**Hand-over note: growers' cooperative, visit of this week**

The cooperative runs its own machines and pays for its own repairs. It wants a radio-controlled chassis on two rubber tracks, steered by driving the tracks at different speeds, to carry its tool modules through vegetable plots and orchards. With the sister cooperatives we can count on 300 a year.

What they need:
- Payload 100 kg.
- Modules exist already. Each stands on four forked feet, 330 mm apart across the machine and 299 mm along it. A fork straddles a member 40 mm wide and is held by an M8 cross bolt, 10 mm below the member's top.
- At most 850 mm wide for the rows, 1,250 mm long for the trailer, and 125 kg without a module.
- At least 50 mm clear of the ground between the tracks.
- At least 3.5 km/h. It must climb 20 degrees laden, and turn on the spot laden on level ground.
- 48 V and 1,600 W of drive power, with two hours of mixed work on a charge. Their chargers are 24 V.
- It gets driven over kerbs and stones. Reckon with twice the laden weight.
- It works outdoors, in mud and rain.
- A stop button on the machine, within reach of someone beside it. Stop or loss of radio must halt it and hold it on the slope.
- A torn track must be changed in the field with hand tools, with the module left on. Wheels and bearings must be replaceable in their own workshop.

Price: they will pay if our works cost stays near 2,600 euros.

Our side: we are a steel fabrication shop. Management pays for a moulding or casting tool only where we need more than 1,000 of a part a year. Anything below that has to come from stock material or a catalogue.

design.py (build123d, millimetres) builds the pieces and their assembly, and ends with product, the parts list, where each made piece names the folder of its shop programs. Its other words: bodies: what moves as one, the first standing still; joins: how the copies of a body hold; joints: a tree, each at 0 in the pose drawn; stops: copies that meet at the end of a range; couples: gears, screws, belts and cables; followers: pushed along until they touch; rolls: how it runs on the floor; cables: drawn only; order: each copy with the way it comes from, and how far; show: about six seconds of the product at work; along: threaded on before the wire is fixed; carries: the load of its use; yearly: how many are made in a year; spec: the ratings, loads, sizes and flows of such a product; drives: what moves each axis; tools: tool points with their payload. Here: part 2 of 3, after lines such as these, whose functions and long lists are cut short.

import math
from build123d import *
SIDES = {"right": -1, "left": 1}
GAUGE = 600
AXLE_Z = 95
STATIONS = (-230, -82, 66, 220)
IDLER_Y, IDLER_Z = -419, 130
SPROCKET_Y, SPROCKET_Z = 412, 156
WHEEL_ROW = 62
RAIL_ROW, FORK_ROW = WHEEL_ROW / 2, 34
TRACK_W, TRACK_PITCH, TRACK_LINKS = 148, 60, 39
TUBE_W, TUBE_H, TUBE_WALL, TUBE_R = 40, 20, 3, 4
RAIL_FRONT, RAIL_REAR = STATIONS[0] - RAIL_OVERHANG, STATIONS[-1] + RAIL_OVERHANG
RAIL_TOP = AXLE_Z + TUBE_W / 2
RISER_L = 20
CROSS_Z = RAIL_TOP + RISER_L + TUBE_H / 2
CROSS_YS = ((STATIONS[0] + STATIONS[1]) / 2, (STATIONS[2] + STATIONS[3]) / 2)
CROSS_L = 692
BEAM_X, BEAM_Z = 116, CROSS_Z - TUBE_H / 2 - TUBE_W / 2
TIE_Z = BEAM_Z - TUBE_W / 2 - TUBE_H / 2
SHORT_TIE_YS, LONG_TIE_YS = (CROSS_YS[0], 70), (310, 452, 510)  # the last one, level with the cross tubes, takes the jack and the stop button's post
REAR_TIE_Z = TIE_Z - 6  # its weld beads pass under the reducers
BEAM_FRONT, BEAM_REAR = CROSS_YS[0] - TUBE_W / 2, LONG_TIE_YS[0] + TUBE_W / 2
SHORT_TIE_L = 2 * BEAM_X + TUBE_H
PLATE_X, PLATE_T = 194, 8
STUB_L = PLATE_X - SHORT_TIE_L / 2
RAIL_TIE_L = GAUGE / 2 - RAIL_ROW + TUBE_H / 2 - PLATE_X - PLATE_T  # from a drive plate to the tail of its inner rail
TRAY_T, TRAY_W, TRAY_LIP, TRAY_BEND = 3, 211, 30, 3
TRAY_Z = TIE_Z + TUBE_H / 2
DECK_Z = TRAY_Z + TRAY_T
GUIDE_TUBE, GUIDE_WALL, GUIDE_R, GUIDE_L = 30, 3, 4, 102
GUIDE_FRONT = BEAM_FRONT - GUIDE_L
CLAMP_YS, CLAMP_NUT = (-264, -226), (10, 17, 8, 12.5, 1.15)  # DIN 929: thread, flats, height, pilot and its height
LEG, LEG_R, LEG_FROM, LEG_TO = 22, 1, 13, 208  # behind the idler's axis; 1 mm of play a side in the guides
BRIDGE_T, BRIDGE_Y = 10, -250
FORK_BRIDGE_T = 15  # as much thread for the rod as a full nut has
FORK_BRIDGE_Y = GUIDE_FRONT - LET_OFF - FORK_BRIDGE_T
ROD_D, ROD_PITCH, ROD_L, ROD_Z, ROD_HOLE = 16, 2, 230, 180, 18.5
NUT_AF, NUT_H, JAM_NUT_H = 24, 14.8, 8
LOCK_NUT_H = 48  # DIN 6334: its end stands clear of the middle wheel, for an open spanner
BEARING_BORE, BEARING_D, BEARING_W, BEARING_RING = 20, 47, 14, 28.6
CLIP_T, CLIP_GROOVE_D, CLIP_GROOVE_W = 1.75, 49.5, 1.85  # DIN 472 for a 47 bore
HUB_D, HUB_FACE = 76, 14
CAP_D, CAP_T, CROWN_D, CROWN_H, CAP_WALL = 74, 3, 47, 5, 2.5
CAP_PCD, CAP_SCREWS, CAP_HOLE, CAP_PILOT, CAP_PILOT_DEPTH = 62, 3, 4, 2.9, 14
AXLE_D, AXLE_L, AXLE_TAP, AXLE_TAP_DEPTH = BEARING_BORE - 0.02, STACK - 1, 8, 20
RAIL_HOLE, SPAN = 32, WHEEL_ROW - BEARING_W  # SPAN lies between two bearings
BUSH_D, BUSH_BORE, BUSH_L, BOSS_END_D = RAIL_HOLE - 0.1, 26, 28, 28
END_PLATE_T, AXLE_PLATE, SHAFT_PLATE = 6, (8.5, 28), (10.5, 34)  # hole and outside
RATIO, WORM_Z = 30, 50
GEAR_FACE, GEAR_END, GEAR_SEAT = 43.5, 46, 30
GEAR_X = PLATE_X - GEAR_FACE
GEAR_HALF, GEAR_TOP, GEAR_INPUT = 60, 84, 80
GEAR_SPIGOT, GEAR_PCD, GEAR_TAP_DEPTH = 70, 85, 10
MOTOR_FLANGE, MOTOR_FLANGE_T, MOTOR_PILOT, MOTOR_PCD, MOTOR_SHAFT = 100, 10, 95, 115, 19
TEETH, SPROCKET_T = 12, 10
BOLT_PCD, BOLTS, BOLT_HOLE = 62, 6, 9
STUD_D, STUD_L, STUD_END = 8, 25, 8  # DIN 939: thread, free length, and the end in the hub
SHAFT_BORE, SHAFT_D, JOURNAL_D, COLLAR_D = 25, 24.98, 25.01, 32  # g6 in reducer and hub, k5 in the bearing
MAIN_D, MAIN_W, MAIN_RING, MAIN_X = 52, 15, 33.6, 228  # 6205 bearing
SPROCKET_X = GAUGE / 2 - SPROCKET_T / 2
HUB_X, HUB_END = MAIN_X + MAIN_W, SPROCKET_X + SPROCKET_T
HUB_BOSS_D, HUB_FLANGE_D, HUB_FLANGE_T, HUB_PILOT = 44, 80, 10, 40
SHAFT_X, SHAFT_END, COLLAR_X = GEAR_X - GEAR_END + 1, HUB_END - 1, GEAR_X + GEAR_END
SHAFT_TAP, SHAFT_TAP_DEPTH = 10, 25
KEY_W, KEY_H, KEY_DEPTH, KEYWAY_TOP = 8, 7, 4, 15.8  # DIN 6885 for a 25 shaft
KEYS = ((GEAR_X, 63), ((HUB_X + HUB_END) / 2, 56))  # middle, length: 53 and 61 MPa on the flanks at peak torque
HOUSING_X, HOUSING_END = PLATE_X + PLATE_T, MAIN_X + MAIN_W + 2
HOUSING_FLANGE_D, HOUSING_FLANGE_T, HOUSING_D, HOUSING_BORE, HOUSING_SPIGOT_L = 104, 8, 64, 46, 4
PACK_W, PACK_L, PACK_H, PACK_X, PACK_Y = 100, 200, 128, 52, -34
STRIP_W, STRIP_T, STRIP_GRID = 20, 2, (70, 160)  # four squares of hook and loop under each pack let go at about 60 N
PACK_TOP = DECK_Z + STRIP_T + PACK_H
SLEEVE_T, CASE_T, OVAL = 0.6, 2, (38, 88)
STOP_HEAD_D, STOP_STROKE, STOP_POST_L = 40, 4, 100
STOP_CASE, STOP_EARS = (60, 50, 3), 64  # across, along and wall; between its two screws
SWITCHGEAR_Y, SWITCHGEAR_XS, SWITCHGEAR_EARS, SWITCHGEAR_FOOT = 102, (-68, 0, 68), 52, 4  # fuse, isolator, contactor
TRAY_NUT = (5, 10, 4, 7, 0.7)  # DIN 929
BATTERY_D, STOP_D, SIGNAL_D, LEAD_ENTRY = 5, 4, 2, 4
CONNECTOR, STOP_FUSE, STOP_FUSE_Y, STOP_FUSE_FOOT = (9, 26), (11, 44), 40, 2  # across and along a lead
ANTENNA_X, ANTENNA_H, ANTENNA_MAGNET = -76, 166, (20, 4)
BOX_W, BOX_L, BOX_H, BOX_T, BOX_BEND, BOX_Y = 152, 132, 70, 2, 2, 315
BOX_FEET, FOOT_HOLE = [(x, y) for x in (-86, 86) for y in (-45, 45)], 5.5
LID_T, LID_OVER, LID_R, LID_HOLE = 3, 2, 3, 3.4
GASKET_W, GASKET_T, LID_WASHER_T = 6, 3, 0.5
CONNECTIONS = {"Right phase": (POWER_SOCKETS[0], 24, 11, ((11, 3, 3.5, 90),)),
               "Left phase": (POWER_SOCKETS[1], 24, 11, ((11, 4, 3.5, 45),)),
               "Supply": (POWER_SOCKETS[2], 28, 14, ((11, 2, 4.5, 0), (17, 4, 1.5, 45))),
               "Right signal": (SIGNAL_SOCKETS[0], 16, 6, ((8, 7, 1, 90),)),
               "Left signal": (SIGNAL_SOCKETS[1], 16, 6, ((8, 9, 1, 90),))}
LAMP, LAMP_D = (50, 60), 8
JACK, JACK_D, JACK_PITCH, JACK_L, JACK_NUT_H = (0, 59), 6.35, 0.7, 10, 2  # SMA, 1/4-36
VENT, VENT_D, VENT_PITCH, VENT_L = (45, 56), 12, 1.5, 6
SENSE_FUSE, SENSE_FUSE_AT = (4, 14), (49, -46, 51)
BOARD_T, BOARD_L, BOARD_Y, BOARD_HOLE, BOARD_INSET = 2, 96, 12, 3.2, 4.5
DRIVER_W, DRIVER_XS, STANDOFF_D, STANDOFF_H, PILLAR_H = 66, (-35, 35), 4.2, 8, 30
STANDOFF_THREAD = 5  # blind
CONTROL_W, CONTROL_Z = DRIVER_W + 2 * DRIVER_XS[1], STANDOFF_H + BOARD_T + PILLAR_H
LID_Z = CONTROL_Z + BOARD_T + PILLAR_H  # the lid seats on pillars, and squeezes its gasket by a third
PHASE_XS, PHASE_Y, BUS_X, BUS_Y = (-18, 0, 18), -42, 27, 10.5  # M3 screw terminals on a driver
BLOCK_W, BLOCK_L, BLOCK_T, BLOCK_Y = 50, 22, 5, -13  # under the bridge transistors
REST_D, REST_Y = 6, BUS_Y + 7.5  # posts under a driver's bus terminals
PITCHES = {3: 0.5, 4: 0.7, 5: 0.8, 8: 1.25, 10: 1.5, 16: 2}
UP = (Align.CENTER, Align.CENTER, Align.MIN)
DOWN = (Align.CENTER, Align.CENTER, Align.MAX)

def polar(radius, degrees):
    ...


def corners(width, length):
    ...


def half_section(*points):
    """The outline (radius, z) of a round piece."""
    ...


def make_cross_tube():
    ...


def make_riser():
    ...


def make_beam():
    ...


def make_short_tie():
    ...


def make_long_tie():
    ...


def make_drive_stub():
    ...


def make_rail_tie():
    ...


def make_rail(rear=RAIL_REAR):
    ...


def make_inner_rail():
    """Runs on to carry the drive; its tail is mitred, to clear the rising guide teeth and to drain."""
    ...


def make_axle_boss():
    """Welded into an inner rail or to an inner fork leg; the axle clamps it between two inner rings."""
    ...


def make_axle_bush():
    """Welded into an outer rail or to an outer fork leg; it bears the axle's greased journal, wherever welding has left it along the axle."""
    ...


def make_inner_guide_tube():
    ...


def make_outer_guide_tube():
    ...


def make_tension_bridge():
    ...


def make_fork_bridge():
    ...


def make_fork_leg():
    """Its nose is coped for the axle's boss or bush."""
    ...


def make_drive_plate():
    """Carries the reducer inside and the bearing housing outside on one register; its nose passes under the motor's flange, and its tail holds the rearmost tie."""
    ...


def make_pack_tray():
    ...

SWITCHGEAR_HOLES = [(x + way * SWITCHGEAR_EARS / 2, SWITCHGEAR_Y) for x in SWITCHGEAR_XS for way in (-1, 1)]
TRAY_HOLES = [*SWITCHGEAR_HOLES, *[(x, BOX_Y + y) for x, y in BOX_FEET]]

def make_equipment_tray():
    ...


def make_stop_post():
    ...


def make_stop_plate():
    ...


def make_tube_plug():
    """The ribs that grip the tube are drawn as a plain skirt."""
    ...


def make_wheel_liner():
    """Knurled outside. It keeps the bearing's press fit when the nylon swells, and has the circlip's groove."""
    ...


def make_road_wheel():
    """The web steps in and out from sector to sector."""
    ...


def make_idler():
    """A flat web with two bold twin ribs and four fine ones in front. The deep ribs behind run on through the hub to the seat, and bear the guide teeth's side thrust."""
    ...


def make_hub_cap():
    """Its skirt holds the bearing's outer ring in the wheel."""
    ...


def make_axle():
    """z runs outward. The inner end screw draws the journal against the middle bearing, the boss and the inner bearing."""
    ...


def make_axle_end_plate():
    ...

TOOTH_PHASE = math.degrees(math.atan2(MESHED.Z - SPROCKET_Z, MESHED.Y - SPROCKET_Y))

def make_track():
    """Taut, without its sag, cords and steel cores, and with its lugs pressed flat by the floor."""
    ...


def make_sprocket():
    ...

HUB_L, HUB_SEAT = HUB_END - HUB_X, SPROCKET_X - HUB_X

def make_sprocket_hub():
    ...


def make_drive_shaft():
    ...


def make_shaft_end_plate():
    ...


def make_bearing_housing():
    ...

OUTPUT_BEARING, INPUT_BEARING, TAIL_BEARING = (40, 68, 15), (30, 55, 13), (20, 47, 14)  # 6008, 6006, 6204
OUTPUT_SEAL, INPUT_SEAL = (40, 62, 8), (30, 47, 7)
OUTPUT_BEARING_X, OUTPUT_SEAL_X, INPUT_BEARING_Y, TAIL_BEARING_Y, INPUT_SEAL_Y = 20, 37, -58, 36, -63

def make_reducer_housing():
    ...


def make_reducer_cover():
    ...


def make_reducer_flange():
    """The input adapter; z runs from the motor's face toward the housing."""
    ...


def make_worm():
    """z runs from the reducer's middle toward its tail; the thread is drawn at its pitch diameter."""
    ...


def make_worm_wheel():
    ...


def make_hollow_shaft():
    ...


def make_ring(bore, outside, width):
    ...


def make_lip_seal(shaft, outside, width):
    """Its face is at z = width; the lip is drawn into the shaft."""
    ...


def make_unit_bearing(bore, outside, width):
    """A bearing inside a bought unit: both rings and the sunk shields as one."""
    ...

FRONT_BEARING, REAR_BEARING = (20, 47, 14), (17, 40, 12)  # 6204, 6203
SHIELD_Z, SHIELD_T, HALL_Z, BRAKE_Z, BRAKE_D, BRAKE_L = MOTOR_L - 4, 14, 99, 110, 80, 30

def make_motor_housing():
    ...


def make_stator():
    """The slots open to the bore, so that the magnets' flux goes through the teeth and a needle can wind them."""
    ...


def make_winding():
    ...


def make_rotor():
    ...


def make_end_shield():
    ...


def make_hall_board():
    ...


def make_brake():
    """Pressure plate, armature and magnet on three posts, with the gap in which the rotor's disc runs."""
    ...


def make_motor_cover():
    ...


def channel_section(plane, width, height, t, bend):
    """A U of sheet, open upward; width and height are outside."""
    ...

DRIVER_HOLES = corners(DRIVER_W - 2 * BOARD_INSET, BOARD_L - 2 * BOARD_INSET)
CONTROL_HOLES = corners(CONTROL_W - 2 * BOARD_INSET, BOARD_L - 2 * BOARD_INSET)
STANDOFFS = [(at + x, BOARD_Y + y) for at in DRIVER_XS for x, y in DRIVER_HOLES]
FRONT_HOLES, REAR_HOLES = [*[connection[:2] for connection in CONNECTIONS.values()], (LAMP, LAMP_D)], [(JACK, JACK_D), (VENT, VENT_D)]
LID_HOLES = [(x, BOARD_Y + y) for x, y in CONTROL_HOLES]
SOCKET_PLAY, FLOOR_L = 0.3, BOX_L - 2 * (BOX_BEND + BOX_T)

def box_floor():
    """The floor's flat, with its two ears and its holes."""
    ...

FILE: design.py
def make_box_base():
    """Floor, front and back in one. The sides are welded in all round, and the rim is dressed flat for the gasket."""
    with BuildPart() as base:
        extrude(channel_section(Plane.YZ, BOX_L, BOX_H, BOX_T, BOX_BEND), BOX_W / 2, both=True)
        Box(BOX_W, FLOOR_L, BOX_T, align=UP, mode=Mode.SUBTRACT)
        extrude(box_floor(), BOX_T)
        for way, holes in ((1, FRONT_HOLES), (-1, REAR_HOLES)):
            with BuildSketch(Plane.XZ.offset(way * BOX_L / 2)):
                for at, d in holes:
                    with Locations(at):
                        Circle((d + SOCKET_PLAY) / 2)
            extrude(amount=-way * BOX_T, mode=Mode.SUBTRACT)
    return base.part


def make_box_side():
    with BuildPart() as side:
        with BuildSketch() as outline:
            Rectangle(BOX_L - 2 * BOX_T, BOX_H - BOX_T, align=(Align.CENTER, Align.MIN))
            fillet(outline.vertices().group_by(Axis.Y)[0], BOX_BEND)
        extrude(amount=BOX_T)
    return side.part


def make_box_lid():
    with BuildPart() as lid:
        with BuildSketch():
            RectangleRounded(BOX_W + 2 * LID_OVER, BOX_L + 2 * LID_OVER, LID_R)
            with Locations(*LID_HOLES):
                Circle(LID_HOLE / 2, mode=Mode.SUBTRACT)
        extrude(amount=LID_T)
    return lid.part


def make_lid_gasket():
    with BuildPart() as gasket:
        with BuildSketch():
            RectangleRounded(BOX_W - BOX_T + GASKET_W, BOX_L - BOX_T + GASKET_W, LID_R)
            Rectangle(BOX_W - BOX_T - GASKET_W, BOX_L - BOX_T - GASKET_W, mode=Mode.SUBTRACT)
        extrude(amount=-GASKET_T)
    return gasket.part


def make_standoff():
    with BuildPart() as standoff:
        Cylinder(STANDOFF_D / 2, STANDOFF_H, align=UP)
        with Locations((0, 0, STANDOFF_H)):
            Hole(1.5, STANDOFF_THREAD)
    return standoff.part


def make_vent():
    """The panel's face is at z = 0; air passes a membrane under the cap."""
    with BuildPart() as vent:
        add(make_nut(0, 16, 3, 3))
        Cylinder(VENT_D / 2, VENT_L, align=DOWN)
        Cylinder(VENT_D / 4, VENT_L, align=DOWN, mode=Mode.SUBTRACT)
    return vent.part


def make_board(width, holes):
    with BuildPart() as board:
        with BuildSketch():
            Rectangle(width, BOARD_L)
            with Locations(*holes):
                Circle(BOARD_HOLE / 2, mode=Mode.SUBTRACT)
        extrude(amount=BOARD_T)
    return board.part


def make_driver_board():
    return make_board(DRIVER_W, [*DRIVER_HOLES, *[(x, PHASE_Y) for x in PHASE_XS], (-BUS_X, BUS_Y), (BUS_X, BUS_Y)])


def make_control_board():
    return make_board(CONTROL_W, CONTROL_HOLES)


def make_slab(width, length, height):
    with BuildPart() as slab:
        Box(width, length, height, align=UP)
    return slab.part


def make_heat_block():
    return make_slab(BLOCK_W, BLOCK_L, BLOCK_T)


CONTACT_FACE, CONTACT_L = 3, 5


def contact_pattern(rings):
    with BuildSketch(Plane.XY.offset(CONTACT_FACE)) as pattern:
        for pcd, count, d, first in rings:
            with PolarLocations(pcd / 2, count, first):
                Circle(d / 2)
    return pattern.sketch


def make_socket(name):
    """Round panel socket: the panel's face at z = 0, the plug's side above. The inlet has the pins, so that no live pin is bare."""
    _, d, _, rings = CONNECTIONS[name]
    with BuildPart() as socket:
        revolve(half_section((0, -12), (d / 2 - 2, -12), (d / 2 - 2, -8), (d / 2, -8), (d / 2, 0), (d / 2 + 2, 0), (d / 2 + 2, 2), (d / 2, 2), (d / 2, 10), (d / 2 - 1.5, 10),
                             (d / 2 - 1.5, CONTACT_FACE), (0, CONTACT_FACE)), Axis.Z)
        if name == "Supply":
            extrude(contact_pattern(rings), CONTACT_L)
        else:
            extrude(contact_pattern(rings), -CONTACT_L - 1, mode=Mode.SUBTRACT)
    return socket.part


def make_plug(name):
    """Its coupling ring screws onto the socket; the cable leaves through a sealing sleeve and a saddle clamp."""
    _, d, cable, rings = CONNECTIONS[name]
    r, end = d / 2, 16 + 1.5 * d
    with BuildPart() as plug:
        revolve(half_section((0, CONTACT_FACE), (r - 1.6, CONTACT_FACE), (r - 1.6, 10), (r, 10), (r, 3), (r + 2.5, 3), (r + 2.5, 14), (r, 15), (r, 0.6 * end), (cable / 2 + 2, 0.85 * end),
                             (cable / 2 + 2, end), (cable / 2, end), (cable / 2, 18), (0, 18)), Axis.Z)
        with Locations((0, 0, 4)), PolarLocations(r + 2.7, 12):
            Cylinder(0.8, 9, align=UP, mode=Mode.SUBTRACT)
        with Locations((0, 0, end - 3)), PolarLocations(cable / 2 + 3.5, 2):
            Box(5, 5, 5)
        if name == "Supply":
            extrude(contact_pattern(rings), CONTACT_L + 1, mode=Mode.SUBTRACT)
        else:
            extrude(contact_pattern(rings), -CONTACT_L)
    return plug.part


def make_lamp():
    with BuildPart() as lamp:
        revolve(half_section((0, -12), (LAMP_D / 2, -12), (LAMP_D / 2, 0), (LAMP_D / 2 + 1.5, 0), (LAMP_D / 2 + 1, 2), (2.5, 2), (2, 4.5), (0, 5)), Axis.Z)
    return lamp.part


def make_receiver():
    """Lies against the rear wall, z = 0, with its SMA jack through it."""
    with BuildPart() as receiver:
        with Locations((4, 0)):
            Box(28, 18, 12, align=DOWN)
        Cylinder(JACK_D / 2, JACK_L, align=UP)
    return receiver.part


def make_antenna_plug():
    """Its coupling nut screws onto the jack, whose end is at z = 0."""
    with BuildPart() as plug:
        with Locations((0, 0, -4)):
            add(make_nut(0, 8, 7))
        Cylinder(2.2, 11, align=UP)
        Cylinder(JACK_D / 2, 4, align=DOWN, mode=Mode.SUBTRACT)
    return plug.part


def make_pillar():
    with BuildPart() as pillar:
        with BuildSketch():
            RegularPolygon(5.5 / 2, 6, major_radius=False)
        extrude(amount=PILLAR_H)
        Cylinder(1.5, 6, align=DOWN)
        with Locations((0, 0, PILLAR_H)):
            Hole(1.5, 7)
    return pillar.part


# ---------------------------------------------------------------- packs, switchgear and antenna

CELL_D, CELL_L, CELL_PITCH, CELL_GRID = 21, 70, 23, (7, 5)
PACK_ROOM = [size - 2 * (SLEEVE_T + CASE_T) for size in (PACK_W, PACK_L, PACK_H)]
LEAD_HOLES = [(-20, 55), (-8, 55)]  # plus, minus


def make_pack_sleeve():
    with BuildPart() as sleeve:
        Box(PACK_W, PACK_L, PACK_H)
        fillet(sleeve.edges(), 2)
        Box(PACK_W - 2 * SLEEVE_T, PACK_L - 2 * SLEEVE_T, PACK_H - 2 * SLEEVE_T, mode=Mode.SUBTRACT)
        with BuildSketch():
            Ellipse(*OVAL)
        extrude(amount=PACK_H, mode=Mode.SUBTRACT)
    return sleeve.part


def make_pack_case():
    with BuildPart() as case:
        Box(PACK_W - 2 * SLEEVE_T, PACK_L - 2 * SLEEVE_T, PACK_H - 2 * SLEEVE_T)
        Box(*PACK_ROOM, mode=Mode.SUBTRACT)
        with Locations(*LEAD_HOLES):
            Cylinder(3, PACK_H, align=UP, mode=Mode.SUBTRACT)
    return case.part


def make_pack_cells():
    with BuildPart() as cells:
        with Locations(Plane.YZ), Locations((-14, 0)):
            with GridLocations(CELL_PITCH, CELL_PITCH, *CELL_GRID):
                Cylinder(CELL_D / 2, CELL_L)
            with Locations((0, 0, -CELL_L / 2 - 1), (0, 0, CELL_L / 2 + 1)):
                Box(CELL_PITCH * CELL_GRID[0] + 4, PACK_ROOM[2], 3)
    return cells.part


def make_pack_protection():
    with BuildPart() as board:
        with Locations((0, PACK_ROOM[1] / 2, 0)):
            Box(70, 10, 100, align=(Align.CENTER, Align.MAX, Align.CENTER))
    return board.part


def make_inline(d, length, lead):
    """A connector or fuse holder in a lead: its two halves are one piece."""
    half, floor = length / 2, length / 2 - LEAD_ENTRY
    end = ((0, floor), (lead / 2, floor), (lead / 2, half), (lead / 2 + 1, half), (d / 2, floor), (d / 2, 0.5), (d / 2 - 0.5, 0))
    with BuildPart() as inline:
        revolve(half_section(*[(r, -z) for r, z in end], *reversed(end[:-1])), Axis.Z)
    return inline.part


def make_stop_fuse():
    """Its clip's sticky foot faces +y."""
    with BuildPart() as holder:
        add(make_inline(*STOP_FUSE, STOP_D))
        with Locations((0, STOP_FUSE[0] / 2, 0)):
            Box(STOP_FUSE[0], STOP_FUSE_FOOT, STOP_FUSE[1] / 2)
    return holder.part


STUD_PITCH, BOOT_D, BOOT_H, KEY_STALK = 24, 11, 8, 30
SWITCHGEAR_H = (18, 30, 38)


def make_switchgear(height, knob=False):
    """Fuse holder, isolator or contactor: a case with two ears and two studs under boots; the isolator's key stands above the cross tube."""
    with BuildPart() as unit:
        with BuildSketch():
            SlotOverall(SWITCHGEAR_EARS + 12, 14)
            with GridLocations(SWITCHGEAR_EARS, 1, 2, 1):
                Circle(FOOT_HOLE / 2, mode=Mode.SUBTRACT)
        extrude(amount=SWITCHGEAR_FOOT)
        with BuildSketch():
            RectangleRounded(38, 32, 4)
        extrude(amount=height)
        with Locations((0, -8, height)), GridLocations(STUD_PITCH, 1, 2, 1):
            Cylinder(BOOT_D / 2, BOOT_H, align=UP)
        if knob:
            with Locations((0, 7, height)):
                Cylinder(7, KEY_STALK, align=UP)
            with Locations((0, 7, height + KEY_STALK)):
                Box(24, 5, 18, align=UP)
    return unit.part


STOP_BLOCK = (32, 30, 30)
STOP_GLANDS = ((4, STOP_D), (-4, 2.5))  # height from the middle of the contacts, and lead
STOP_BARREL_L = 40


def make_stop_case():
    """Its lid lies between the barrel's nut and bezel; both leads leave through glands in one side."""
    width, length, wall = STOP_CASE
    floor, ceiling, top = -STOP_BLOCK[2] / 2, STOP_BLOCK[2] / 2 + 21, STOP_BLOCK[2] / 2 + 26
    with BuildPart() as case:
        with BuildSketch(Plane.XY.offset(floor - wall)):
            RectangleRounded(width, STOP_EARS + 20, 4)
            with GridLocations(1, STOP_EARS, 1, 2):
                Circle(FOOT_HOLE / 2, mode=Mode.SUBTRACT)
        extrude(amount=SWITCHGEAR_FOOT)
        with BuildSketch(Plane.XY.offset(floor - wall)):
            RectangleRounded(width, length, 4)
        extrude(amount=top - floor + wall)
        with Locations((0, 0, floor)):
            Box(width - 2 * wall, length - 2 * wall, ceiling - floor, align=UP, mode=Mode.SUBTRACT)
        with Locations((0, 0, ceiling)):
            Cylinder(11.1, top - ceiling, align=UP, mode=Mode.SUBTRACT)
        for height, lead in STOP_GLANDS:
            with Locations((width / 2, 0, height)):
                Cylinder(lead / 2 + 0.3, 4 * wall, rotation=(0, 90, 0), mode=Mode.SUBTRACT)
    return case.part


def make_stop_block():
    with BuildPart() as block:
        Box(*STOP_BLOCK)
        chamfer(block.edges().filter_by(Axis.Z), 3)
        with GridLocations(STOP_BLOCK[0], 1, 2, 1):
            Box(8, 10, 16, mode=Mode.SUBTRACT)
        with Locations((0, 0, -STOP_BLOCK[2] / 2)), GridLocations(15, 13, 2, 2):
            Cylinder(4, 6, mode=Mode.SUBTRACT)
    return block.part


def make_stop_barrel():
    with BuildPart() as barrel:
        Box(*STOP_BLOCK[:2], 10, align=UP)
        revolve(half_section((0, 10), (11, 10), (11, 15), (14, 15), (14, 21), (11, 21), (11, 26), (14.5, 26), (14.5, STOP_BARREL_L), (8, STOP_BARREL_L), (8, 26), (0, 26)), Axis.Z)
    return barrel.part


def make_stop_head():
    with BuildPart() as head:
        revolve(half_section((0, -12), (7.9, -12), (7.9, 0), (STOP_HEAD_D / 2, 0), (STOP_HEAD_D / 2, 5), (17, 9), (10, 11.5), (0, 12.5)), Axis.Z)
    return head.part


def make_antenna():
    with BuildPart() as antenna:
        revolve(half_section((0, ANTENNA_MAGNET[1]), (ANTENNA_MAGNET[0] / 2 + 0.05, ANTENNA_MAGNET[1]), (ANTENNA_MAGNET[0] / 2 + 0.05, 0), (15, 0), (15, 6), (7, 22), (6, 30), (6, 90), (2.5, ANTENNA_H - 2), (1.5, ANTENNA_H), (0, ANTENNA_H)), Axis.Z)
    return antenna.part


def make_cable_tie():
    """Round a phase cable on its axis and the thinner cable under it."""
    with BuildPart() as tie:
        with BuildSketch(), Locations((0, 2.7)):
            SlotOverall(15.4, 10, rotation=90)
            with Locations((6, 0)):
                Rectangle(4, 4.5)
            SlotOverall(13.4, 8, rotation=90, mode=Mode.SUBTRACT)
        extrude(amount=1.5, both=True)
    return tie.part


# ---------------------------------------------------------------- standard parts


def make_screw(d, length, head_d, head_h, key=0):
    """Cap screw, or with a low head a button or pan head screw; key is the size of its recess."""
    with BuildPart() as screw:
        Cylinder(head_d / 2, head_h, align=UP)
        fillet(screw.edges().sort_by(Axis.Z)[-1], 0.1 * d if head_h >= d else 0.6 * head_h)
        Cylinder(d / 2, length, align=DOWN)
        chamfer(screw.edges().sort_by(Axis.Z)[0], 0.1 * d)
        with BuildSketch(Plane.XY.offset(head_h)):
            if key:
                RegularPolygon(key / 2, 6, major_radius=False)
            else:
                Rectangle(0.5 * head_d, 0.12 * head_d)
                Rectangle(0.12 * head_d, 0.5 * head_d)
        extrude(amount=-head_h / 2, mode=Mode.SUBTRACT)
    return screw.part


def make_nut(d, flats, height, collar=0):
    with BuildPart() as nut:
        with BuildSketch():
            RegularPolygon(flats / 2, 6, major_radius=False)
        extrude(amount=height)
        if collar:
            Cylinder(flats / 2 - 0.5, height + collar, align=UP)
        if d:
            Hole(d / 2)
    return nut.part


def make_bolt(d, length, flats, head_h):
    with BuildPart() as bolt:
        add(make_nut(0, flats, head_h))
        Cylinder(d / 2, length, align=DOWN)
        chamfer(bolt.edges().sort_by(Axis.Z)[0], 0.6)
    return bolt.part


def make_weld_nut(d, flats, height, pilot, pilot_h):
    with BuildPart() as nut:
        add(make_nut(0, flats, height))
        Cylinder(pilot / 2 - 0.05, pilot_h, align=DOWN)
        Hole(d / 2)
    return nut.part


def make_circlip():
    outside = CLIP_GROOVE_D / 2
    with BuildPart() as clip:
        with BuildSketch():
            Circle(outside)
            with Locations((1.1, 0)):
                Circle(outside - 3.3, mode=Mode.SUBTRACT)
            with PolarLocations(outside - 3.4, 2, -17, 68):
                Circle(3)
                Circle(1.25, mode=Mode.SUBTRACT)
            Polygon((0, 0), polar(2 * outside, -10), polar(2 * outside, 10), align=None, mode=Mode.SUBTRACT)
        extrude(amount=CLIP_T)
    return clip.part


def make_rod(d, length):
    with BuildPart() as rod:
        Cylinder(d / 2, length, align=DOWN)
    return rod.part


def make_key(length):
    with BuildPart() as key:
        with BuildSketch():
            SlotOverall(length, KEY_W)
        extrude(amount=KEY_H)
    return key.part


def make_inner_ring(bore, outside, width):
    with BuildPart() as ring:
        add(make_ring(bore, outside, width))
        chamfer(ring.edges().filter_by(GeomType.CIRCLE).group_by(SortBy.RADIUS)[0], 0.6)
    return ring.part


def make_outer_ring(inner, outside, width):
    """The outer ring of a sealed bearing, in one with its balls and seals."""
    lip = inner / 2 + 0.1
    with BuildPart() as ring:
        revolve(half_section((lip, 0.6), (outside / 2 - 3.5, 0.6), (outside / 2 - 3.5, 0), (outside / 2 - 0.3, 0), (outside / 2, 0.3), (outside / 2, width - 0.3), (outside / 2 - 0.3, width),
                             (outside / 2 - 3.5, width), (outside / 2 - 3.5, width - 0.6), (lip, width - 0.6)), Axis.Z)
    return ring.part


# ---------------------------------------------------------------- places


def across(x, y, z, way, spin=0):
    """The piece's z points to +x or -x."""
    return Pos(x, y, z) * Rot(0, 90 * way, 0) * Rot(0, 0, spin)


def along(x, y, z, way):
    """The piece's z points to +y or -y."""
    return Pos(x, y, z) * Rot(-90 * way, 0, 0)


def lift(z):
    return Pos(0, 0, z)


def circle(pcd, count, start=0):
    return [Pos(*polar(pcd / 2, start + k * 360 / count)) for k in range(count)]


FLIP = Rot(180, 0, 0)
LENGTHWISE, UPRIGHT = Rot(0, 0, 90), Rot(0, 0, 90) * Rot(90, 0, 0)
WAYS = list(SIDES.values())
RAIL_XS, FORK_XS = ([way * (GAUGE / 2 + row * apart) for way in WAYS for row in (1, -1)] for apart in (RAIL_ROW, FORK_ROW))  # outer, inner on each side
ROWS = {"outer": 1, "middle": 0, "inner": -1}

# Axles: side, name, y, z; the eight road wheel stations, then the two idlers
AXLES = [(side, f"road wheel {k + 1}", y, AXLE_Z) for side in SIDES for k, y in enumerate(STATIONS)] + [(side, "idler", IDLER_Y, IDLER_Z) for side in SIDES]
ROAD_AXLES = len(SIDES) * len(STATIONS)
RIB_ANGLE = 32
WHEELS = [across(SIDES[side] * (GAUGE / 2 + row * WHEEL_ROW), y, z, way := SIDES[side] * (row or 1), way * (RIB_ANGLE + 90))
          for side, _, y, z in AXLES for row in ROWS.values()]
CAPPED = [place for k, place in enumerate(WHEELS) if k % 3 != 1]
ROAD_WHEELS = 3 * ROAD_AXLES

OUTPUTS = [across(0, SPROCKET_Y, SPROCKET_Z, way, way * TOOTH_PHASE) for way in WAYS]  # z counts outward from the middle of the chassis
MOUNTS = [across(0, SPROCKET_Y, SPROCKET_Z, way) for way in WAYS]
REDUCERS = [Pos(way * GEAR_X, SPROCKET_Y, SPROCKET_Z) for way in WAYS]
REDUCER_SIDES = [place * across(0, 0, 0, way) for place in REDUCERS for way in WAYS]
WORMS = [place * along(0, 0, WORM_Z, 1) for place in REDUCERS]
MOTORS = [place * along(0, -GEAR_INPUT, WORM_Z, -1) for place in REDUCERS]
RODS = [along(way * GAUGE / 2, 0, ROD_Z, -1) for way in WAYS]  # z counts forward
CLAMPS = [Pos(x, y, IDLER_Z) for x in FORK_XS[::2] for y in CLAMP_YS]
PACKS = [Pos(way * PACK_X, PACK_Y, PACK_TOP - PACK_H / 2) for way in WAYS]
STOP_HEAD_Z = STOP_BLOCK[2] / 2 + STOP_BARREL_L + STOP_STROKE
STOP_BASE = Pos(0, LONG_TIE_YS[2], CROSS_Z + TUBE_H / 2 + STOP_POST_L)  # the top of its post
STOP_SCREWS = [STOP_BASE * Pos(0, way * STOP_EARS / 2) for way in WAYS]
STOP = STOP_BASE * lift(TRAY_T + STOP_CASE[2] + STOP_BLOCK[2] / 2)
BOX = Pos(0, BOX_Y, DECK_Z)
PILLARS = [BOX * Pos(*at, z + BOARD_T) for z in (STANDOFF_H, CONTROL_Z) for at in LID_HOLES]
LID_PLACES = [BOX * Pos(*at, LID_Z + LID_T) for at in LID_HOLES]
INNER_STANDOFFS = [BOX * Pos(x, y, STANDOFF_H + BOARD_T) for x, y in STANDOFFS if abs(x) < DRIVER_XS[1]]


def on_front(x, z):
    return BOX * along(x, -BOX_L / 2, z, -1)


PANEL = {name: on_front(*connection[0]) for name, connection in CONNECTIONS.items()}
VENT_PLACE = BOX * along(VENT[0], BOX_L / 2, VENT[1], 1)
SENSE_FUSE_PLACE = BOX * Pos(*SENSE_FUSE_AT)
PLUG_PLACES = [*[across(way * CROSS_L / 2, y, CROSS_Z, way, 90) for y in CROSS_YS for way in WAYS],
               *[across(way * SHORT_TIE_L / 2, y, TIE_Z, way, 90) for y in SHORT_TIE_YS for way in WAYS],
               *[along(x, y, AXLE_Z, way) * LENGTHWISE for x in RAIL_XS[::2] for y, way in ((RAIL_FRONT, -1), (RAIL_REAR, 1))],
               *[along(x * BEAM_X, y, BEAM_Z, way) * LENGTHWISE for x in WAYS for y, way in ((BEAM_FRONT, -1), (BEAM_REAR, 1))],
               *[along(x, RAIL_FRONT, AXLE_Z, -1) * LENGTHWISE for x in RAIL_XS[1::2]],
               *[across(way * (HOUSING_X + RAIL_TIE_L), LONG_TIE_YS[0], RAIL_TOP + TUBE_H / 2, way, 90) for way in WAYS]]
BUNDLE = (Vector(68, 212, 279), Vector(-86, 200, 252))  # the left motor's cables, tied together above the plugs on the box's front
BUNDLE_RUN = BUNDLE[1] - BUNDLE[0]
TIES = [Plane(BUNDLE[0] + BUNDLE_RUN * share, x_dir=BUNDLE_RUN.cross(Axis.Z.direction), z_dir=BUNDLE_RUN).location for share in (0.12, 0.55)]
PANEL_NUT_H = 3
ANTENNA = Pos(ANTENNA_X, LONG_TIE_YS[1], REAR_TIE_Z + TUBE_H / 2)
JACK_PLACE = BOX * along(JACK[0], BOX_L / 2 - BOX_T, JACK[1], 1)


def on_lead(start, end, share):
    start, run = Vector(start), Vector(end) - Vector(start)
    return Plane(start + run * share, z_dir=run).location


# The straight legs of the packs' plus, link and minus leads that carry a connector
CELL_TOP = PACK_TOP - PACK_H / 2 + (CELL_GRID[1] - 1) / 2 * CELL_PITCH + CELL_D / 2
(RIGHT_PLUS, RIGHT_MINUS), (LEFT_PLUS, LEFT_MINUS) = [[(way * PACK_X + x, PACK_Y + y, CELL_TOP) for x, y in LEAD_HOLES] for way in WAYS]
PLUS_LEG, LINK_LEG, MINUS_LEG = ((*RIGHT_PLUS[:2], 250), (-102, 72, 238)), ((-22, 38, 242), (*LEFT_PLUS[:2], 246)), ((36, 85, 240), (51.4, 172, 185))
CONNECTORS = [on_lead(*leg, share) for leg, share in ((PLUS_LEG, 0.62), (LINK_LEG, 0.4), (MINUS_LEG, 0.4))]
STOP_FUSE_PLACE = along(-BEAM_X, STOP_FUSE_Y, BEAM_Z + (TUBE_W + STOP_FUSE[0] + STOP_FUSE_FOOT) / 2, 1)

if __name__ == "__main__":
    rail, inner_rail, rail_tie, cross_tube, riser, beam = make_rail(), make_inner_rail(), make_rail_tie(), make_cross_tube(), make_riser(), make_beam()
    short_tie, long_tie, stub, drive_plate = make_short_tie(), make_long_tie(), make_drive_stub(), make_drive_plate()
    outer_guide, inner_guide, bridge, plug = make_outer_guide_tube(), make_inner_guide_tube(), make_tension_bridge(), make_tube_plug()
    leg, fork_bridge, rod, lock_nut = make_fork_leg(), make_fork_bridge(), make_rod(ROD_D, ROD_L), make_nut(ROD_D, NUT_AF, LOCK_NUT_H)
    rod_nut, jam_nut, weld_nut, clamp_bolt = make_nut(ROD_D, NUT_AF, NUT_H), make_nut(ROD_D, NUT_AF, JAM_NUT_H), make_weld_nut(*CLAMP_NUT), make_bolt(10, 16, 16, 6.4)
    road_wheel, idler, cap, cap_screw = make_road_wheel(), make_idler(), make_hub_cap(), make_screw(3.5, 13, 6.6, 2.9)
    inner_ring, outer_ring = make_inner_ring(BEARING_BORE, BEARING_RING, BEARING_W), make_outer_ring(BEARING_RING, BEARING_D, BEARING_W)
    axle, boss, bush, liner, circlip = make_axle(), make_axle_boss(), make_axle_bush(), make_wheel_liner(), make_circlip()
    axle_plate, axle_screw, track = make_axle_end_plate(), make_bolt(AXLE_TAP, 25, 13, 5.3), make_track()
    sprocket, hub, shaft, housing = make_sprocket(), make_sprocket_hub(), make_drive_shaft(), make_bearing_housing()
    main_inner, main_outer = make_inner_ring(SHAFT_BORE, MAIN_RING, MAIN_W), make_outer_ring(MAIN_RING, MAIN_D, MAIN_W)
    long_key, short_key = (make_key(length) for _, length in KEYS)
    shaft_plate, shaft_screw = make_shaft_end_plate(), make_bolt(SHAFT_TAP, 25, 16, 6.4)
    m8x25, m8x20, stud = make_screw(8, 25, 13, 8, 6), make_screw(8, 20, 13, 8, 6), make_rod(STUD_D, STUD_L + STUD_END)
    m8_nut, m8_washer = make_nut(8, 13, 6.8, 2.4), make_ring(8.4, 16, 1.6)
    reducer_housing, reducer_cover, reducer_flange = make_reducer_housing(), make_reducer_cover(), make_reducer_flange()
    worm, worm_wheel, hollow_shaft = make_worm(), make_worm_wheel(), make_hollow_shaft()
    output_bearing, input_bearing, tail_bearing, rear_bearing = (make_unit_bearing(*sizes) for sizes in (OUTPUT_BEARING, INPUT_BEARING, TAIL_BEARING, REAR_BEARING))
    output_seal, input_seal, end_plug = make_lip_seal(*OUTPUT_SEAL), make_lip_seal(*INPUT_SEAL), make_ring(0, TAIL_BEARING[1], 7)
    motor_housing, stator, winding, rotor = make_motor_housing(), make_stator(), make_winding(), make_rotor()
    shield, hall_board, brake, motor_cover = make_end_shield(), make_hall_board(), make_brake(), make_motor_cover()
    pack_sleeve, pack_case, pack_cells, pack_protection, strip = make_pack_sleeve(), make_pack_case(), make_pack_cells(), make_pack_protection(), make_slab(STRIP_W, STRIP_W, STRIP_T)
    m5x12, m3x8, m3x6 = make_screw(5, 12, 9.5, 2.75, 3), make_screw(3, 8, 5.6, 2.4), make_screw(3, 6, 5.6, 2.4)
    box_side, lid_washer, standoff, pillar = make_box_side(), make_ring(3.2, 7, LID_WASHER_T), make_standoff(), make_pillar()
    cable_tie, lead_connector, tray_nut, board_rest = make_cable_tie(), make_inline(*CONNECTOR, BATTERY_D), make_weld_nut(*TRAY_NUT), make_ring(0, REST_D, STANDOFF_H - BOX_T)
    driver_board, heat_block, gap_filler = make_driver_board(), make_heat_block(), make_slab(BLOCK_W, BLOCK_L, STANDOFF_H - BOX_T - BLOCK_T)
    phase_nut, supply_nut, signal_nut = (make_nut(d := CONNECTIONS[name][1], d + 3, PANEL_NUT_H) for name in ("Right phase", "Supply", "Right signal"))
    assembly = Compound(children=[
        *[Pos(0, y, CROSS_Z) * cross_tube for y in CROSS_YS],  # Cross tube
        *[Pos(x, 0, AXLE_Z) * UPRIGHT * rail for x in RAIL_XS[::2]],  # Rail

        *[Pos(x, 0, AXLE_Z) * UPRIGHT * inner_rail for x in RAIL_XS[1::2]],  # Inner rail
        *[Pos(way * (HOUSING_X + RAIL_TIE_L / 2), LONG_TIE_YS[0], RAIL_TOP + TUBE_H / 2) * rail_tie for way in WAYS],  # Rail tie
        *[Pos(x, y, RAIL_TOP + RISER_L / 2) * Rot(0, 90, 0) * riser for x in RAIL_XS for y in CROSS_YS],  # Riser
        *[Pos(way * BEAM_X, (BEAM_FRONT + BEAM_REAR) / 2, BEAM_Z) * UPRIGHT * beam for way in WAYS],  # Beam
        *[Pos(0, y, TIE_Z) * short_tie for y in SHORT_TIE_YS],  # Short tie
        *[Pos(0, y, z) * long_tie for y, z in zip(LONG_TIE_YS, (TIE_Z, REAR_TIE_Z, CROSS_Z))],  # Long tie
        *[Pos(way * (PLATE_X - STUB_L / 2), LONG_TIE_YS[0], CROSS_Z - TUBE_H) * stub for way in WAYS],  # Drive stub
        *[Plane.YZ.location * Pos(SPROCKET_Y, SPROCKET_Z, x) * drive_plate for x in (-HOUSING_X, PLATE_X)],  # Drive plate
        Pos(0, BEAM_FRONT, TRAY_Z) * make_pack_tray(),  # Pack tray-1
        lift(TRAY_Z) * make_equipment_tray(),  # Equipment tray-1
        *[Pos(*at, TRAY_Z) * FLIP * tray_nut for at in TRAY_HOLES],  # Tray nut
        STOP_BASE * lift(-STOP_POST_L / 2) * Rot(0, 90, 0) * make_stop_post(),  # Stop post-1
        STOP_BASE * make_stop_plate(),  # Stop plate-1
        *[place * FLIP * tray_nut for place in STOP_SCREWS],  # Stop nut
        *[Pos(x, GUIDE_FRONT, IDLER_Z) * LENGTHWISE * outer_guide for x in FORK_XS[::2]],  # Outer guide tube
        *[Pos(x, GUIDE_FRONT, IDLER_Z) * LENGTHWISE * inner_guide for x in FORK_XS[1::2]],  # Inner guide tube
        *[place * lift(-BRIDGE_Y - BRIDGE_T) * bridge for place in RODS],  # Tension bridge
        *[place * lift(GUIDE_TUBE / 2) * weld_nut for place in CLAMPS],  # Weld nut
        *[place * lift(LEG / 2 + 16) * clamp_bolt for place in CLAMPS],  # Clamp bolt with thread lock
        *[place * plug for place in PLUG_PLACES],  # Tube plug
        *[Pos(x, IDLER_Y, IDLER_Z) * UPRIGHT * leg for x in FORK_XS],  # Fork leg
        *[place * lift(-FORK_BRIDGE_Y - FORK_BRIDGE_T) * fork_bridge for place in RODS],  # Fork bridge
        *[place * lift(-FORK_BRIDGE_Y) * rod for place in RODS],  # Tension rod
        *[place * lift(-FORK_BRIDGE_Y - FORK_BRIDGE_T - JAM_NUT_H) * jam_nut for place in RODS],  # Jam nut
        *[place * lift(-BRIDGE_Y) * rod_nut for place in RODS],  # Tension nut
        *[place * lift(-BRIDGE_Y - BRIDGE_T - LOCK_NUT_H) * lock_nut for place in RODS],  # Lock nut
        *[place * road_wheel for place in WHEELS[:ROAD_WHEELS]],  # Road wheel
        *[place * idler for place in WHEELS[ROAD_WHEELS:]],  # Idler
        *[place * liner for place in WHEELS],  # Wheel liner
        *[place * lift(-BEARING_W / 2) * inner_ring for place in WHEELS],  # Wheel bearing inner ring
        *[place * lift(-BEARING_W / 2) * outer_ring for place in WHEELS],  # Wheel bearing outer ring
        *[place * lift(BEARING_W / 2 + CLIP_GROOVE_W - CLIP_T) * circlip for place in WHEELS[1::3]],  # Circlip
        *[place * lift(-AXLE_L / 2) * axle for place in WHEELS[1::3]],  # Axle
        *[place * lift(-BEARING_W / 2 - SPAN) * boss for place in WHEELS[1::3]],  # Axle boss
        *[place * lift(FORK_ROW - BUSH_L / 2) * bush for place in WHEELS[1::3]],  # Axle bush
        *[place * lift(BEARING_W / 2) * axle_plate for place in CAPPED],  # Axle end plate
        *[place * lift(BEARING_W / 2 + END_PLATE_T) * axle_screw for place in CAPPED],  # Axle screw with thread lock
        *[place * lift(HUB_FACE) * cap for place in CAPPED],  # Hub cap
        *[place * lift(HUB_FACE + CAP_T) * at * cap_screw for place in CAPPED for at in circle(CAP_PCD, CAP_SCREWS)],  # Cap screw
        *[Pos(way * GAUGE / 2, 0, 0) * track for way in WAYS],  # Track
        *[place * lift(SPROCKET_X) * sprocket for place in OUTPUTS],  # Sprocket
        *[place * lift(HUB_X) * hub for place in OUTPUTS],  # Sprocket hub
        *[place * lift(SPROCKET_X + STUD_L) * at * stud for place in OUTPUTS for at in circle(BOLT_PCD, BOLTS)],  # Sprocket stud with thread lock
        *[place * lift(SPROCKET_X + SPROCKET_T) * at * m8_washer for place in OUTPUTS for at in circle(BOLT_PCD, BOLTS)],  # Sprocket washer
        *[place * lift(SPROCKET_X + SPROCKET_T + 1.6) * at * m8_nut for place in OUTPUTS for at in circle(BOLT_PCD, BOLTS)],  # Sprocket nut
        *[place * lift(SHAFT_X) * shaft for place in OUTPUTS],  # Drive shaft
        *[place * Pos(SHAFT_BORE / 2 - KEY_DEPTH, 0, KEYS[0][0]) * Rot(0, 90, 0) * long_key for place in OUTPUTS],  # Reducer key
        *[place * Pos(SHAFT_BORE / 2 - KEY_DEPTH, 0, KEYS[1][0]) * Rot(0, 90, 0) * short_key for place in OUTPUTS],  # Hub key
        *[place * end * shaft_plate for place in OUTPUTS for end in (lift(GEAR_X - GEAR_END) * FLIP, lift(HUB_END))],  # Shaft end plate
        *[place * end * lift(END_PLATE_T) * shaft_screw for place in OUTPUTS for end in (lift(GEAR_X - GEAR_END) * FLIP, lift(HUB_END))],  # Shaft screw with thread lock
        *[place * lift(HOUSING_X) * housing for place in MOUNTS],  # Bearing housing
        *[place * lift(HOUSING_X + HOUSING_FLANGE_T) * at * m8x25 for place in MOUNTS for at in circle(GEAR_PCD, 4, 45)],  # Housing screw with thread lock
        *[place * lift(MAIN_X) * main_inner for place in MOUNTS],  # Shaft bearing inner ring
        *[place * lift(MAIN_X) * main_outer for place in MOUNTS],  # Shaft bearing outer ring
        *[place * reducer_housing for place in REDUCERS],  # Reducer housing
        *[place * reducer_cover for place in REDUCER_SIDES],  # Reducer cover
        *[place * lift(OUTPUT_BEARING_X) * output_bearing for place in REDUCER_SIDES],  # Output bearing
        *[place * lift(OUTPUT_SEAL_X) * output_seal for place in REDUCER_SIDES],  # Output seal
        *[place * lift(-GEAR_INPUT) * reducer_flange for place in WORMS],  # Reducer flange
        *[place * lift(INPUT_BEARING_Y) * input_bearing for place in WORMS],  # Input bearing
        *[place * lift(TAIL_BEARING_Y) * tail_bearing for place in WORMS],  # Tail bearing
        *[place * lift(INPUT_SEAL_Y) * FLIP * input_seal for place in WORMS],  # Input seal
        *[place * lift(GEAR_HALF - 8) * end_plug for place in WORMS],  # End plug
        *[place * worm for place in WORMS],  # Worm
        *[place * lift(GEAR_X) * worm_wheel for place in OUTPUTS],  # Worm wheel
        *[place * lift(GEAR_X) * hollow_shaft for place in OUTPUTS],  # Hollow shaft
        *[place * motor_housing for place in MOTORS],  # Motor housing
        *[place * stator for place in MOTORS],  # Stator
        *[place * winding for place in MOTORS],  # Winding
        *[place * rotor for place in MOTORS],  # Rotor
        *[place * tail_bearing for place in MOTORS],  # Motor front bearing
        *[place * lift(SHIELD_Z) * rear_bearing for place in MOTORS],  # Motor rear bearing
        *[place * shield for place in MOTORS],  # End shield
        *[place * hall_board for place in MOTORS],  # Hall encoder
        *[place * brake for place in MOTORS],  # Brake
        *[place * motor_cover for place in MOTORS],  # Motor cover
        *[place * lift(MOTOR_FLANGE_T) * at * m8x20 for place in MOTORS for at in circle(MOTOR_PCD, 4, 45)],  # Motor screw with thread lock
        *[place * Pos(*at, -PACK_H / 2 - STRIP_T) * strip for place in PACKS for at in corners(*STRIP_GRID)],  # Pack strip
        *[place * pack_sleeve for place in PACKS],  # Battery sleeve
        *[place * pack_case for place in PACKS],  # Battery case
        *[place * pack_cells for place in PACKS],  # Battery cells
        *[place * pack_protection for place in PACKS],  # Battery protection
        Pos(SWITCHGEAR_XS[0], SWITCHGEAR_Y, DECK_Z) * make_switchgear(SWITCHGEAR_H[0]),  # Fuse-1
        Pos(SWITCHGEAR_XS[1], SWITCHGEAR_Y, DECK_Z) * make_switchgear(SWITCHGEAR_H[1], knob=True),  # Isolator-1
        Pos(SWITCHGEAR_XS[2], SWITCHGEAR_Y, DECK_Z) * make_switchgear(SWITCHGEAR_H[2]),  # Contactor-1
        *[Pos(*at, DECK_Z + SWITCHGEAR_FOOT) * m5x12 for at in SWITCHGEAR_HOLES],  # Switchgear screw with thread lock
        *[place * lead_connector for place in CONNECTORS],  # Lead connector
        STOP_FUSE_PLACE * make_stop_fuse(),  # Stop fuse-1
        STOP * make_stop_case(),  # Stop button case-1
        *[place * lift(TRAY_T + SWITCHGEAR_FOOT) * m5x12 for place in STOP_SCREWS],  # Stop screw with thread lock
        STOP * make_stop_block(),  # Stop button contacts-1
        STOP * lift(STOP_BLOCK[2] / 2) * make_stop_barrel(),  # Stop button barrel-1
        STOP * lift(STOP_HEAD_Z) * make_stop_head(),  # Stop button head-1
        ANTENNA * make_antenna(),  # Antenna-1
        ANTENNA * make_ring(0, *ANTENNA_MAGNET),  # Antenna magnet-1
        BOX * make_box_base(),  # Box base-1
        *[BOX * Pos(x, 0, BOX_T) * UPRIGHT * box_side for x in (-BOX_W / 2, BOX_W / 2 - BOX_T)],  # Box side
        BOX * lift(LID_Z) * make_box_lid(),  # Box lid-1
        BOX * lift(LID_Z) * make_lid_gasket(),  # Lid gasket-1
        *[BOX * Pos(*at, BOX_T) * m5x12 for at in BOX_FEET],  # Foot screw with thread lock
        *[place * lid_washer for place in LID_PLACES],  # Lid washer
        *[place * lift(LID_WASHER_T) * m3x8 for place in LID_PLACES],  # Lid screw with thread lock
        VENT_PLACE * make_vent(),  # Vent-1
        VENT_PLACE * lift(-BOX_T) * FLIP * make_nut(VENT_D, 15, PANEL_NUT_H),  # Vent nut-1
        SENSE_FUSE_PLACE * make_inline(*SENSE_FUSE, SIGNAL_D),  # Sense fuse-1
        *[BOX * Pos(*at) * standoff for at in STANDOFFS],  # Standoff
        *[BOX * Pos(x, BLOCK_Y, BOX_T) * heat_block for x in DRIVER_XS],  # Heat block
        *[BOX * Pos(x, BLOCK_Y, BOX_T + BLOCK_T) * gap_filler for x in DRIVER_XS],  # Gap filler
        *[BOX * Pos(x + way * BUS_X, BOARD_Y + REST_Y, BOX_T) * board_rest for x in DRIVER_XS for way in WAYS],  # Board rest
        *[BOX * Pos(x, BOARD_Y, STANDOFF_H) * driver_board for x in DRIVER_XS],  # Driver board
        *[place * pillar for place in PILLARS],  # Pillar
        BOX * Pos(0, BOARD_Y, CONTROL_Z) * make_control_board(),  # Control board-1
        *[place * m3x6 for place in INNER_STANDOFFS],  # Board screw with thread lock
        PANEL["Right phase"] * make_socket("Right phase"),  # Right phase socket-1
        PANEL["Right phase"] * make_plug("Right phase"),  # Right phase plug-1
        PANEL["Left phase"] * make_socket("Left phase"),  # Left phase socket-1
        PANEL["Left phase"] * make_plug("Left phase"),  # Left phase plug-1
        PANEL["Supply"] * make_socket("Supply"),  # Supply socket-1
        PANEL["Supply"] * make_plug("Supply"),  # Supply plug-1
        PANEL["Right signal"] * make_socket("Right signal"),  # Right signal socket-1
        PANEL["Right signal"] * make_plug("Right signal"),  # Right signal plug-1
        PANEL["Left signal"] * make_socket("Left signal"),  # Left signal socket-1
        PANEL["Left signal"] * make_plug("Left signal"),  # Left signal plug-1
        *[PANEL[f"{side} phase"] * lift(-BOX_T) * FLIP * phase_nut for side in ("Right", "Left")],  # Phase socket nut
        PANEL["Supply"] * lift(-BOX_T) * FLIP * supply_nut,  # Supply socket nut-1
        *[PANEL[f"{side} signal"] * lift(-BOX_T) * FLIP * signal_nut for side in ("Right", "Left")],  # Signal socket nut
        on_front(*LAMP) * make_lamp(),  # Lamp-1
        on_front(*LAMP) * lift(-BOX_T) * FLIP * make_nut(LAMP_D, 10, PANEL_NUT_H),  # Lamp nut-1
        JACK_PLACE * make_receiver(),  # Radio receiver-1
        JACK_PLACE * lift(BOX_T) * make_nut(JACK_D, 8, JACK_NUT_H),  # Receiver nut-1
        JACK_PLACE * lift(JACK_L) * make_antenna_plug(),  # Antenna plug-1
        *[place * cable_tie for place in TIES],  # Cable tie
    ])


# ---------------------------------------------------------------- product


def nth(piece, index, each=1):
    """The copies of a piece that belong to its index-th owner, if each owner has so many."""
    return [f"{piece}-{index * each + k + 1}" for k in range(each)]


def every(piece, count):
    return nth(piece, 0, count)


def one(piece, index):
    return nth(piece, index)[0]


def made(name, material, finish, **more):
    return {name: {"folder": name.lower().replace(" ", "_"), "material": material, "finish": finish, **more}}


def bought(name, what, finish=None, material=None, grams=None, **more):
    return {name: {"bought": what, **{key: value for key, value in dict(finish=finish, material=material, grams=grams).items() if value}, **more}}


def thread(male, d, start, end, at=(0, 0), pitch=None):
    return {"male": male, "d": d, "pitch": pitch or PITCHES[d], "from": [*at, start], "to": [*at, end]}


def connector(name, what, grams):
    d = CONNECTIONS[name][1]
    return {**bought(f"{name} socket", f"panel socket {d} mm, {what}, IP67 with its seal", "chrome", "zinc", grams, threads=[thread(True, d, 0, -8, pitch=1), thread(True, d, 2, 10, pitch=1)]),
            **bought(f"{name} plug", f"keyed cable plug {d} mm, {what}, IP67", "chrome", "zinc", 1.6 * grams, threads=[thread(False, d, 3, 10, pitch=1)])}


def panel_nut(name, d, pitch=1):
    return bought(f"{name} nut", f"panel nut M{d}x{pitch}", "chrome", "zinc", d / 5, threads=[thread(False, d, 0, PANEL_NUT_H, pitch=pitch)])


S355 = "structural steel S355"
STEEL, BLACK, NYLON, ALLOY, ZINC, CAST_SILVER = "mild steel S235", "black paint", "PA6-GF30", "aluminium", "zinc steel", "#e4e4e6 paint"
REDUCER = f"worm gearbox NMRV050, reducer {RATIO}:1, 25 mm hollow shaft"
MOTOR = "brushless motor 48 V 800 W 3000 rpm 2.5 N m, Hall encoder, spring-applied brake 4 N m"
BATTERY = "lithium battery 24 V 20 Ah with protection board and thermistor"
STOP_BUTTON = "emergency stop button 22 mm, latching mushroom, NC 10 A, in a sealed case with two glands"
MOTOR_TORQUE, MOTOR_PEAK, MOTOR_RPM, EFFICIENCY, PAYLOAD = 2.5, 5, 3000, 0.73, 100
IDLER_PULL = 2100  # N, both runs of a track at peak torque in reverse
KERB_BLOW = 2100  # N under a sprocket: half the laden weight at 2 g

S355_PIECES = ("Cross tube", "Rail", "Inner rail", "Rail tie", "Riser", "Beam", "Short tie", "Long tie", "Stop post", "Drive stub", "Drive plate", "Tension bridge", "Fork leg", "Axle boss", "Axle bush")
S235_PIECES = ("Pack tray", "Equipment tray", "Stop plate", "Outer guide tube", "Inner guide tube")
PIECES = {
    **{name: made(name, steel, BLACK)[name] for names, steel in ((S355_PIECES, S355), (S235_PIECES, STEEL)) for name in names},
    **made("Fork bridge", STEEL, BLACK, threads=[thread(False, ROD_D, 0, FORK_BRIDGE_T)]),
    **made("Road wheel", NYLON, "#1b1b1d plastic"),
    **made("Idler", NYLON, "#48484d plastic"),
    **made("Hub cap", NYLON, "#2a2a2d plastic"),
    **made("Axle", "steel C45", "blackened steel"),
    **made("Wheel liner", S355, ZINC),
    **made("Sprocket", S355, BLACK),
    **made("Sprocket hub", "steel C45", BLACK, threads=[thread(False, STUD_D, HUB_SEAT, HUB_SEAT - HUB_FLANGE_T, polar(BOLT_PCD / 2, k * 360 / BOLTS)) for k in range(BOLTS)]),
    **made("Drive shaft", "steel C45", "blackened steel"),
    **made("Bearing housing", S355, BLACK),
    **made("Axle end plate", S355, "blackened steel"),
    **made("Shaft end plate", S355, "blackened steel"),
    **made("Box base", "aluminium 5052-H32", "#dcd8d0 paint"),
    **made("Box side", "aluminium 5052-H32", "#dcd8d0 paint"),
    **made("Box lid", "aluminium 5052-H32", "#dcd8d0 paint"),
    **made("Heat block", "aluminium 6063-T6", ALLOY),
    **made("Driver board", "FR4", "green"),
    **made("Control board", "FR4", "green"),
    **bought("Track", f"rubber track {TRACK_W} x {TRACK_PITCH} x {TRACK_LINKS}, steel cores and cords", "#3c3c3e rubber", "rubber NR", 9000),
    **bought("Weld nut", "weld nut DIN 929 M10", BLACK, STEEL, threads=[thread(False, CLAMP_NUT[0], -CLAMP_NUT[4], CLAMP_NUT[2])]),
    **bought("Tray nut", "weld nut DIN 929 M5", BLACK, STEEL, threads=[thread(False, TRAY_NUT[0], -TRAY_NUT[4], TRAY_NUT[2])]),
    **bought("Stop nut", "weld nut DIN 929 M5", BLACK, STEEL, threads=[thread(False, TRAY_NUT[0], -TRAY_NUT[4], TRAY_NUT[2])]),
    **bought("Clamp bolt with thread lock", "ISO4017 M10x16"),
    **bought("Tube plug", "ribbed tube plug 40 x 20", "black plastic", "LDPE", 4),
    **bought("Tension rod", f"ROD M{ROD_D}x{ROD_L}", "blackened steel"),
    **bought("Jam nut", f"ISO4035 M{ROD_D}"),
    **bought("Tension nut", f"ISO4032 M{ROD_D}"),
    **bought("Lock nut", f"long hexagon nut DIN 6334 M{ROD_D} x {LOCK_NUT_H}", ZINC, STEEL, threads=[thread(False, ROD_D, 0, LOCK_NUT_H)]),
    **bought("Wheel bearing inner ring", "BEARING 6204"),
    **bought("Wheel bearing outer ring", "BEARING 6204"),
    **bought("Circlip", "circlip DIN 472 47 x 1.75", "steel", "stainless spring steel 301", flexible=True),
    **bought("Axle screw with thread lock", "ISO4017 M8x25"),
    **bought("Cap screw", "TAPPING 3.5x13", ZINC),
    **bought("Sprocket stud with thread lock", f"stud DIN 939 M{STUD_D} x {STUD_L}, 8.8", "blackened steel", "bolt steel 23MnB4", threads=[thread(True, STUD_D, 0, -STUD_L - STUD_END)]),
    **bought("Sprocket washer", "ISO7089 M8", "blackened steel"),
    **bought("Sprocket nut", "ISO7040 M8", "blackened steel"),
    **bought("Reducer key", f"parallel key DIN 6885 A 8 x 7 x {KEYS[0][1]}", "steel", "steel C45"),
    **bought("Hub key", f"parallel key DIN 6885 A 8 x 7 x {KEYS[1][1]}", "steel", "steel C45"),
    **bought("Shaft screw with thread lock", "ISO4017 M10x25", "blackened steel"),
    **bought("Housing screw with thread lock", "ISO4762 M8x25"),
    **bought("Shaft bearing inner ring", "BEARING 6205"),
    **bought("Shaft bearing outer ring", "BEARING 6205"),
    **bought("Reducer housing", REDUCER, CAST_SILVER, "aluminium A380", 1000),
    **bought("Reducer cover", REDUCER, CAST_SILVER, "aluminium A380", 160, threads=[thread(False, 8, GEAR_FACE, GEAR_FACE - GEAR_TAP_DEPTH, polar(GEAR_PCD / 2, 45 + 90 * k)) for k in range(4)]),
    **bought("Reducer flange", REDUCER, CAST_SILVER, "aluminium A380", 280, threads=[thread(False, 8, 0, MOTOR_FLANGE_T, polar(MOTOR_PCD / 2, 45 + 90 * k)) for k in range(4)]),
    **bought("Output bearing", REDUCER, "steel", "bearing steel 100Cr6", 190),
    **bought("Input bearing", REDUCER, "steel", "bearing steel 100Cr6", 115),
    **bought("Tail bearing", REDUCER, "steel", "bearing steel 100Cr6", 105),
    **bought("Output seal", REDUCER, "#59626e rubber", "rubber NBR", 22),
    **bought("Input seal", REDUCER, "black rubber", "rubber NBR", 12),
    **bought("End plug", REDUCER, "black rubber", "rubber NBR", 15),
    **bought("Worm", REDUCER, "steel", "case-hardening steel 16MnCr5", 440),
    **bought("Worm wheel", REDUCER, "bronze", "phosphor bronze", 510),
    **bought("Hollow shaft", REDUCER, "blackened steel", "cast iron", 730),
    **bought("Motor housing", MOTOR, "#dcdcda paint", "aluminium 6063-T6", 980),
    **bought("Stator", MOTOR, "steel", "electrical steel M400-50A", 1090),
    **bought("Winding", MOTOR, "copper", "copper", 520),
    **bought("Rotor", MOTOR, "steel", "steel C45", 1100),
    **bought("Motor front bearing", MOTOR, "steel", "bearing steel 100Cr6", 105),
    **bought("Motor rear bearing", MOTOR, "steel", "bearing steel 100Cr6", 65),
    **bought("End shield", MOTOR, ALLOY, "aluminium A380", 250),
    **bought("Hall encoder", MOTOR, "green plastic", "FR4", 10),
    **bought("Brake", MOTOR, "blackened steel", STEEL, 900),
    **bought("Motor cover", MOTOR, "#111113 plastic", "PA6", 135),
    **bought("Motor screw with thread lock", "ISO4762 M8x20", ZINC),
    **bought("Battery sleeve", BATTERY, "#2478d8 plastic", "PVC", 60),
    **bought("Battery case", BATTERY, "#c2a052 plastic", "phenolic laminate", 400),
    **bought("Battery cells", BATTERY, "#8a8fa0 plastic", None, 2750),
    **bought("Battery protection", BATTERY, "green plastic", "FR4", 140),
    **bought("Pack strip", f"hook-and-loop square {STRIP_W} x {STRIP_W}, both halves self-adhesive", "black plastic", "PA6", 0.5),
    **bought("Lead connector", "shrouded bullet connector 5.5 mm, 60 A, plug and socket", "#c03026 plastic", "PA6", 7),
    **bought("Stop fuse", "inline fuse holder on a self-adhesive clip, with fuse 58 V 3 A", "black plastic", "PA6", 8),
    **bought("Fuse", "MIDI fuse 58 V 50 A in holder", "black plastic", NYLON, 50),
    **bought("Isolator", "battery isolator switch 60 V 100 A", "#a01818 plastic", NYLON, 110),
    **bought("Contactor", "DC contactor 80 A, coil 48 V 3 W", "black plastic", NYLON, 160),
    **bought("Switchgear screw with thread lock", "ISO7380 M5x12"),
    **bought("Stop button contacts", STOP_BUTTON, "#262626 plastic", NYLON, 35),
    **bought("Stop button barrel", STOP_BUTTON, "#e2e2e2 paint", "zinc", 45),
    **bought("Stop button head", STOP_BUTTON, "#e02418 plastic", "PC", 12),
    **bought("Stop button case", STOP_BUTTON, "#e8c21c plastic", "PC", 80),
    **bought("Stop screw with thread lock", "ISO7380 M5x12"),
    **bought("Antenna", "whip antenna 433 MHz on a magnetic foot", "black rubber", "ABS", 45),
    **bought("Antenna magnet", "MAGNET 20x4"),
    **bought("Foot screw with thread lock", "ISO7380 M5x12"),
    **bought("Lid gasket", f"self-adhesive closed-cell EPDM foam strip {GASKET_W} x {GASKET_T}", "#c8c6c0 rubber", "foam"),
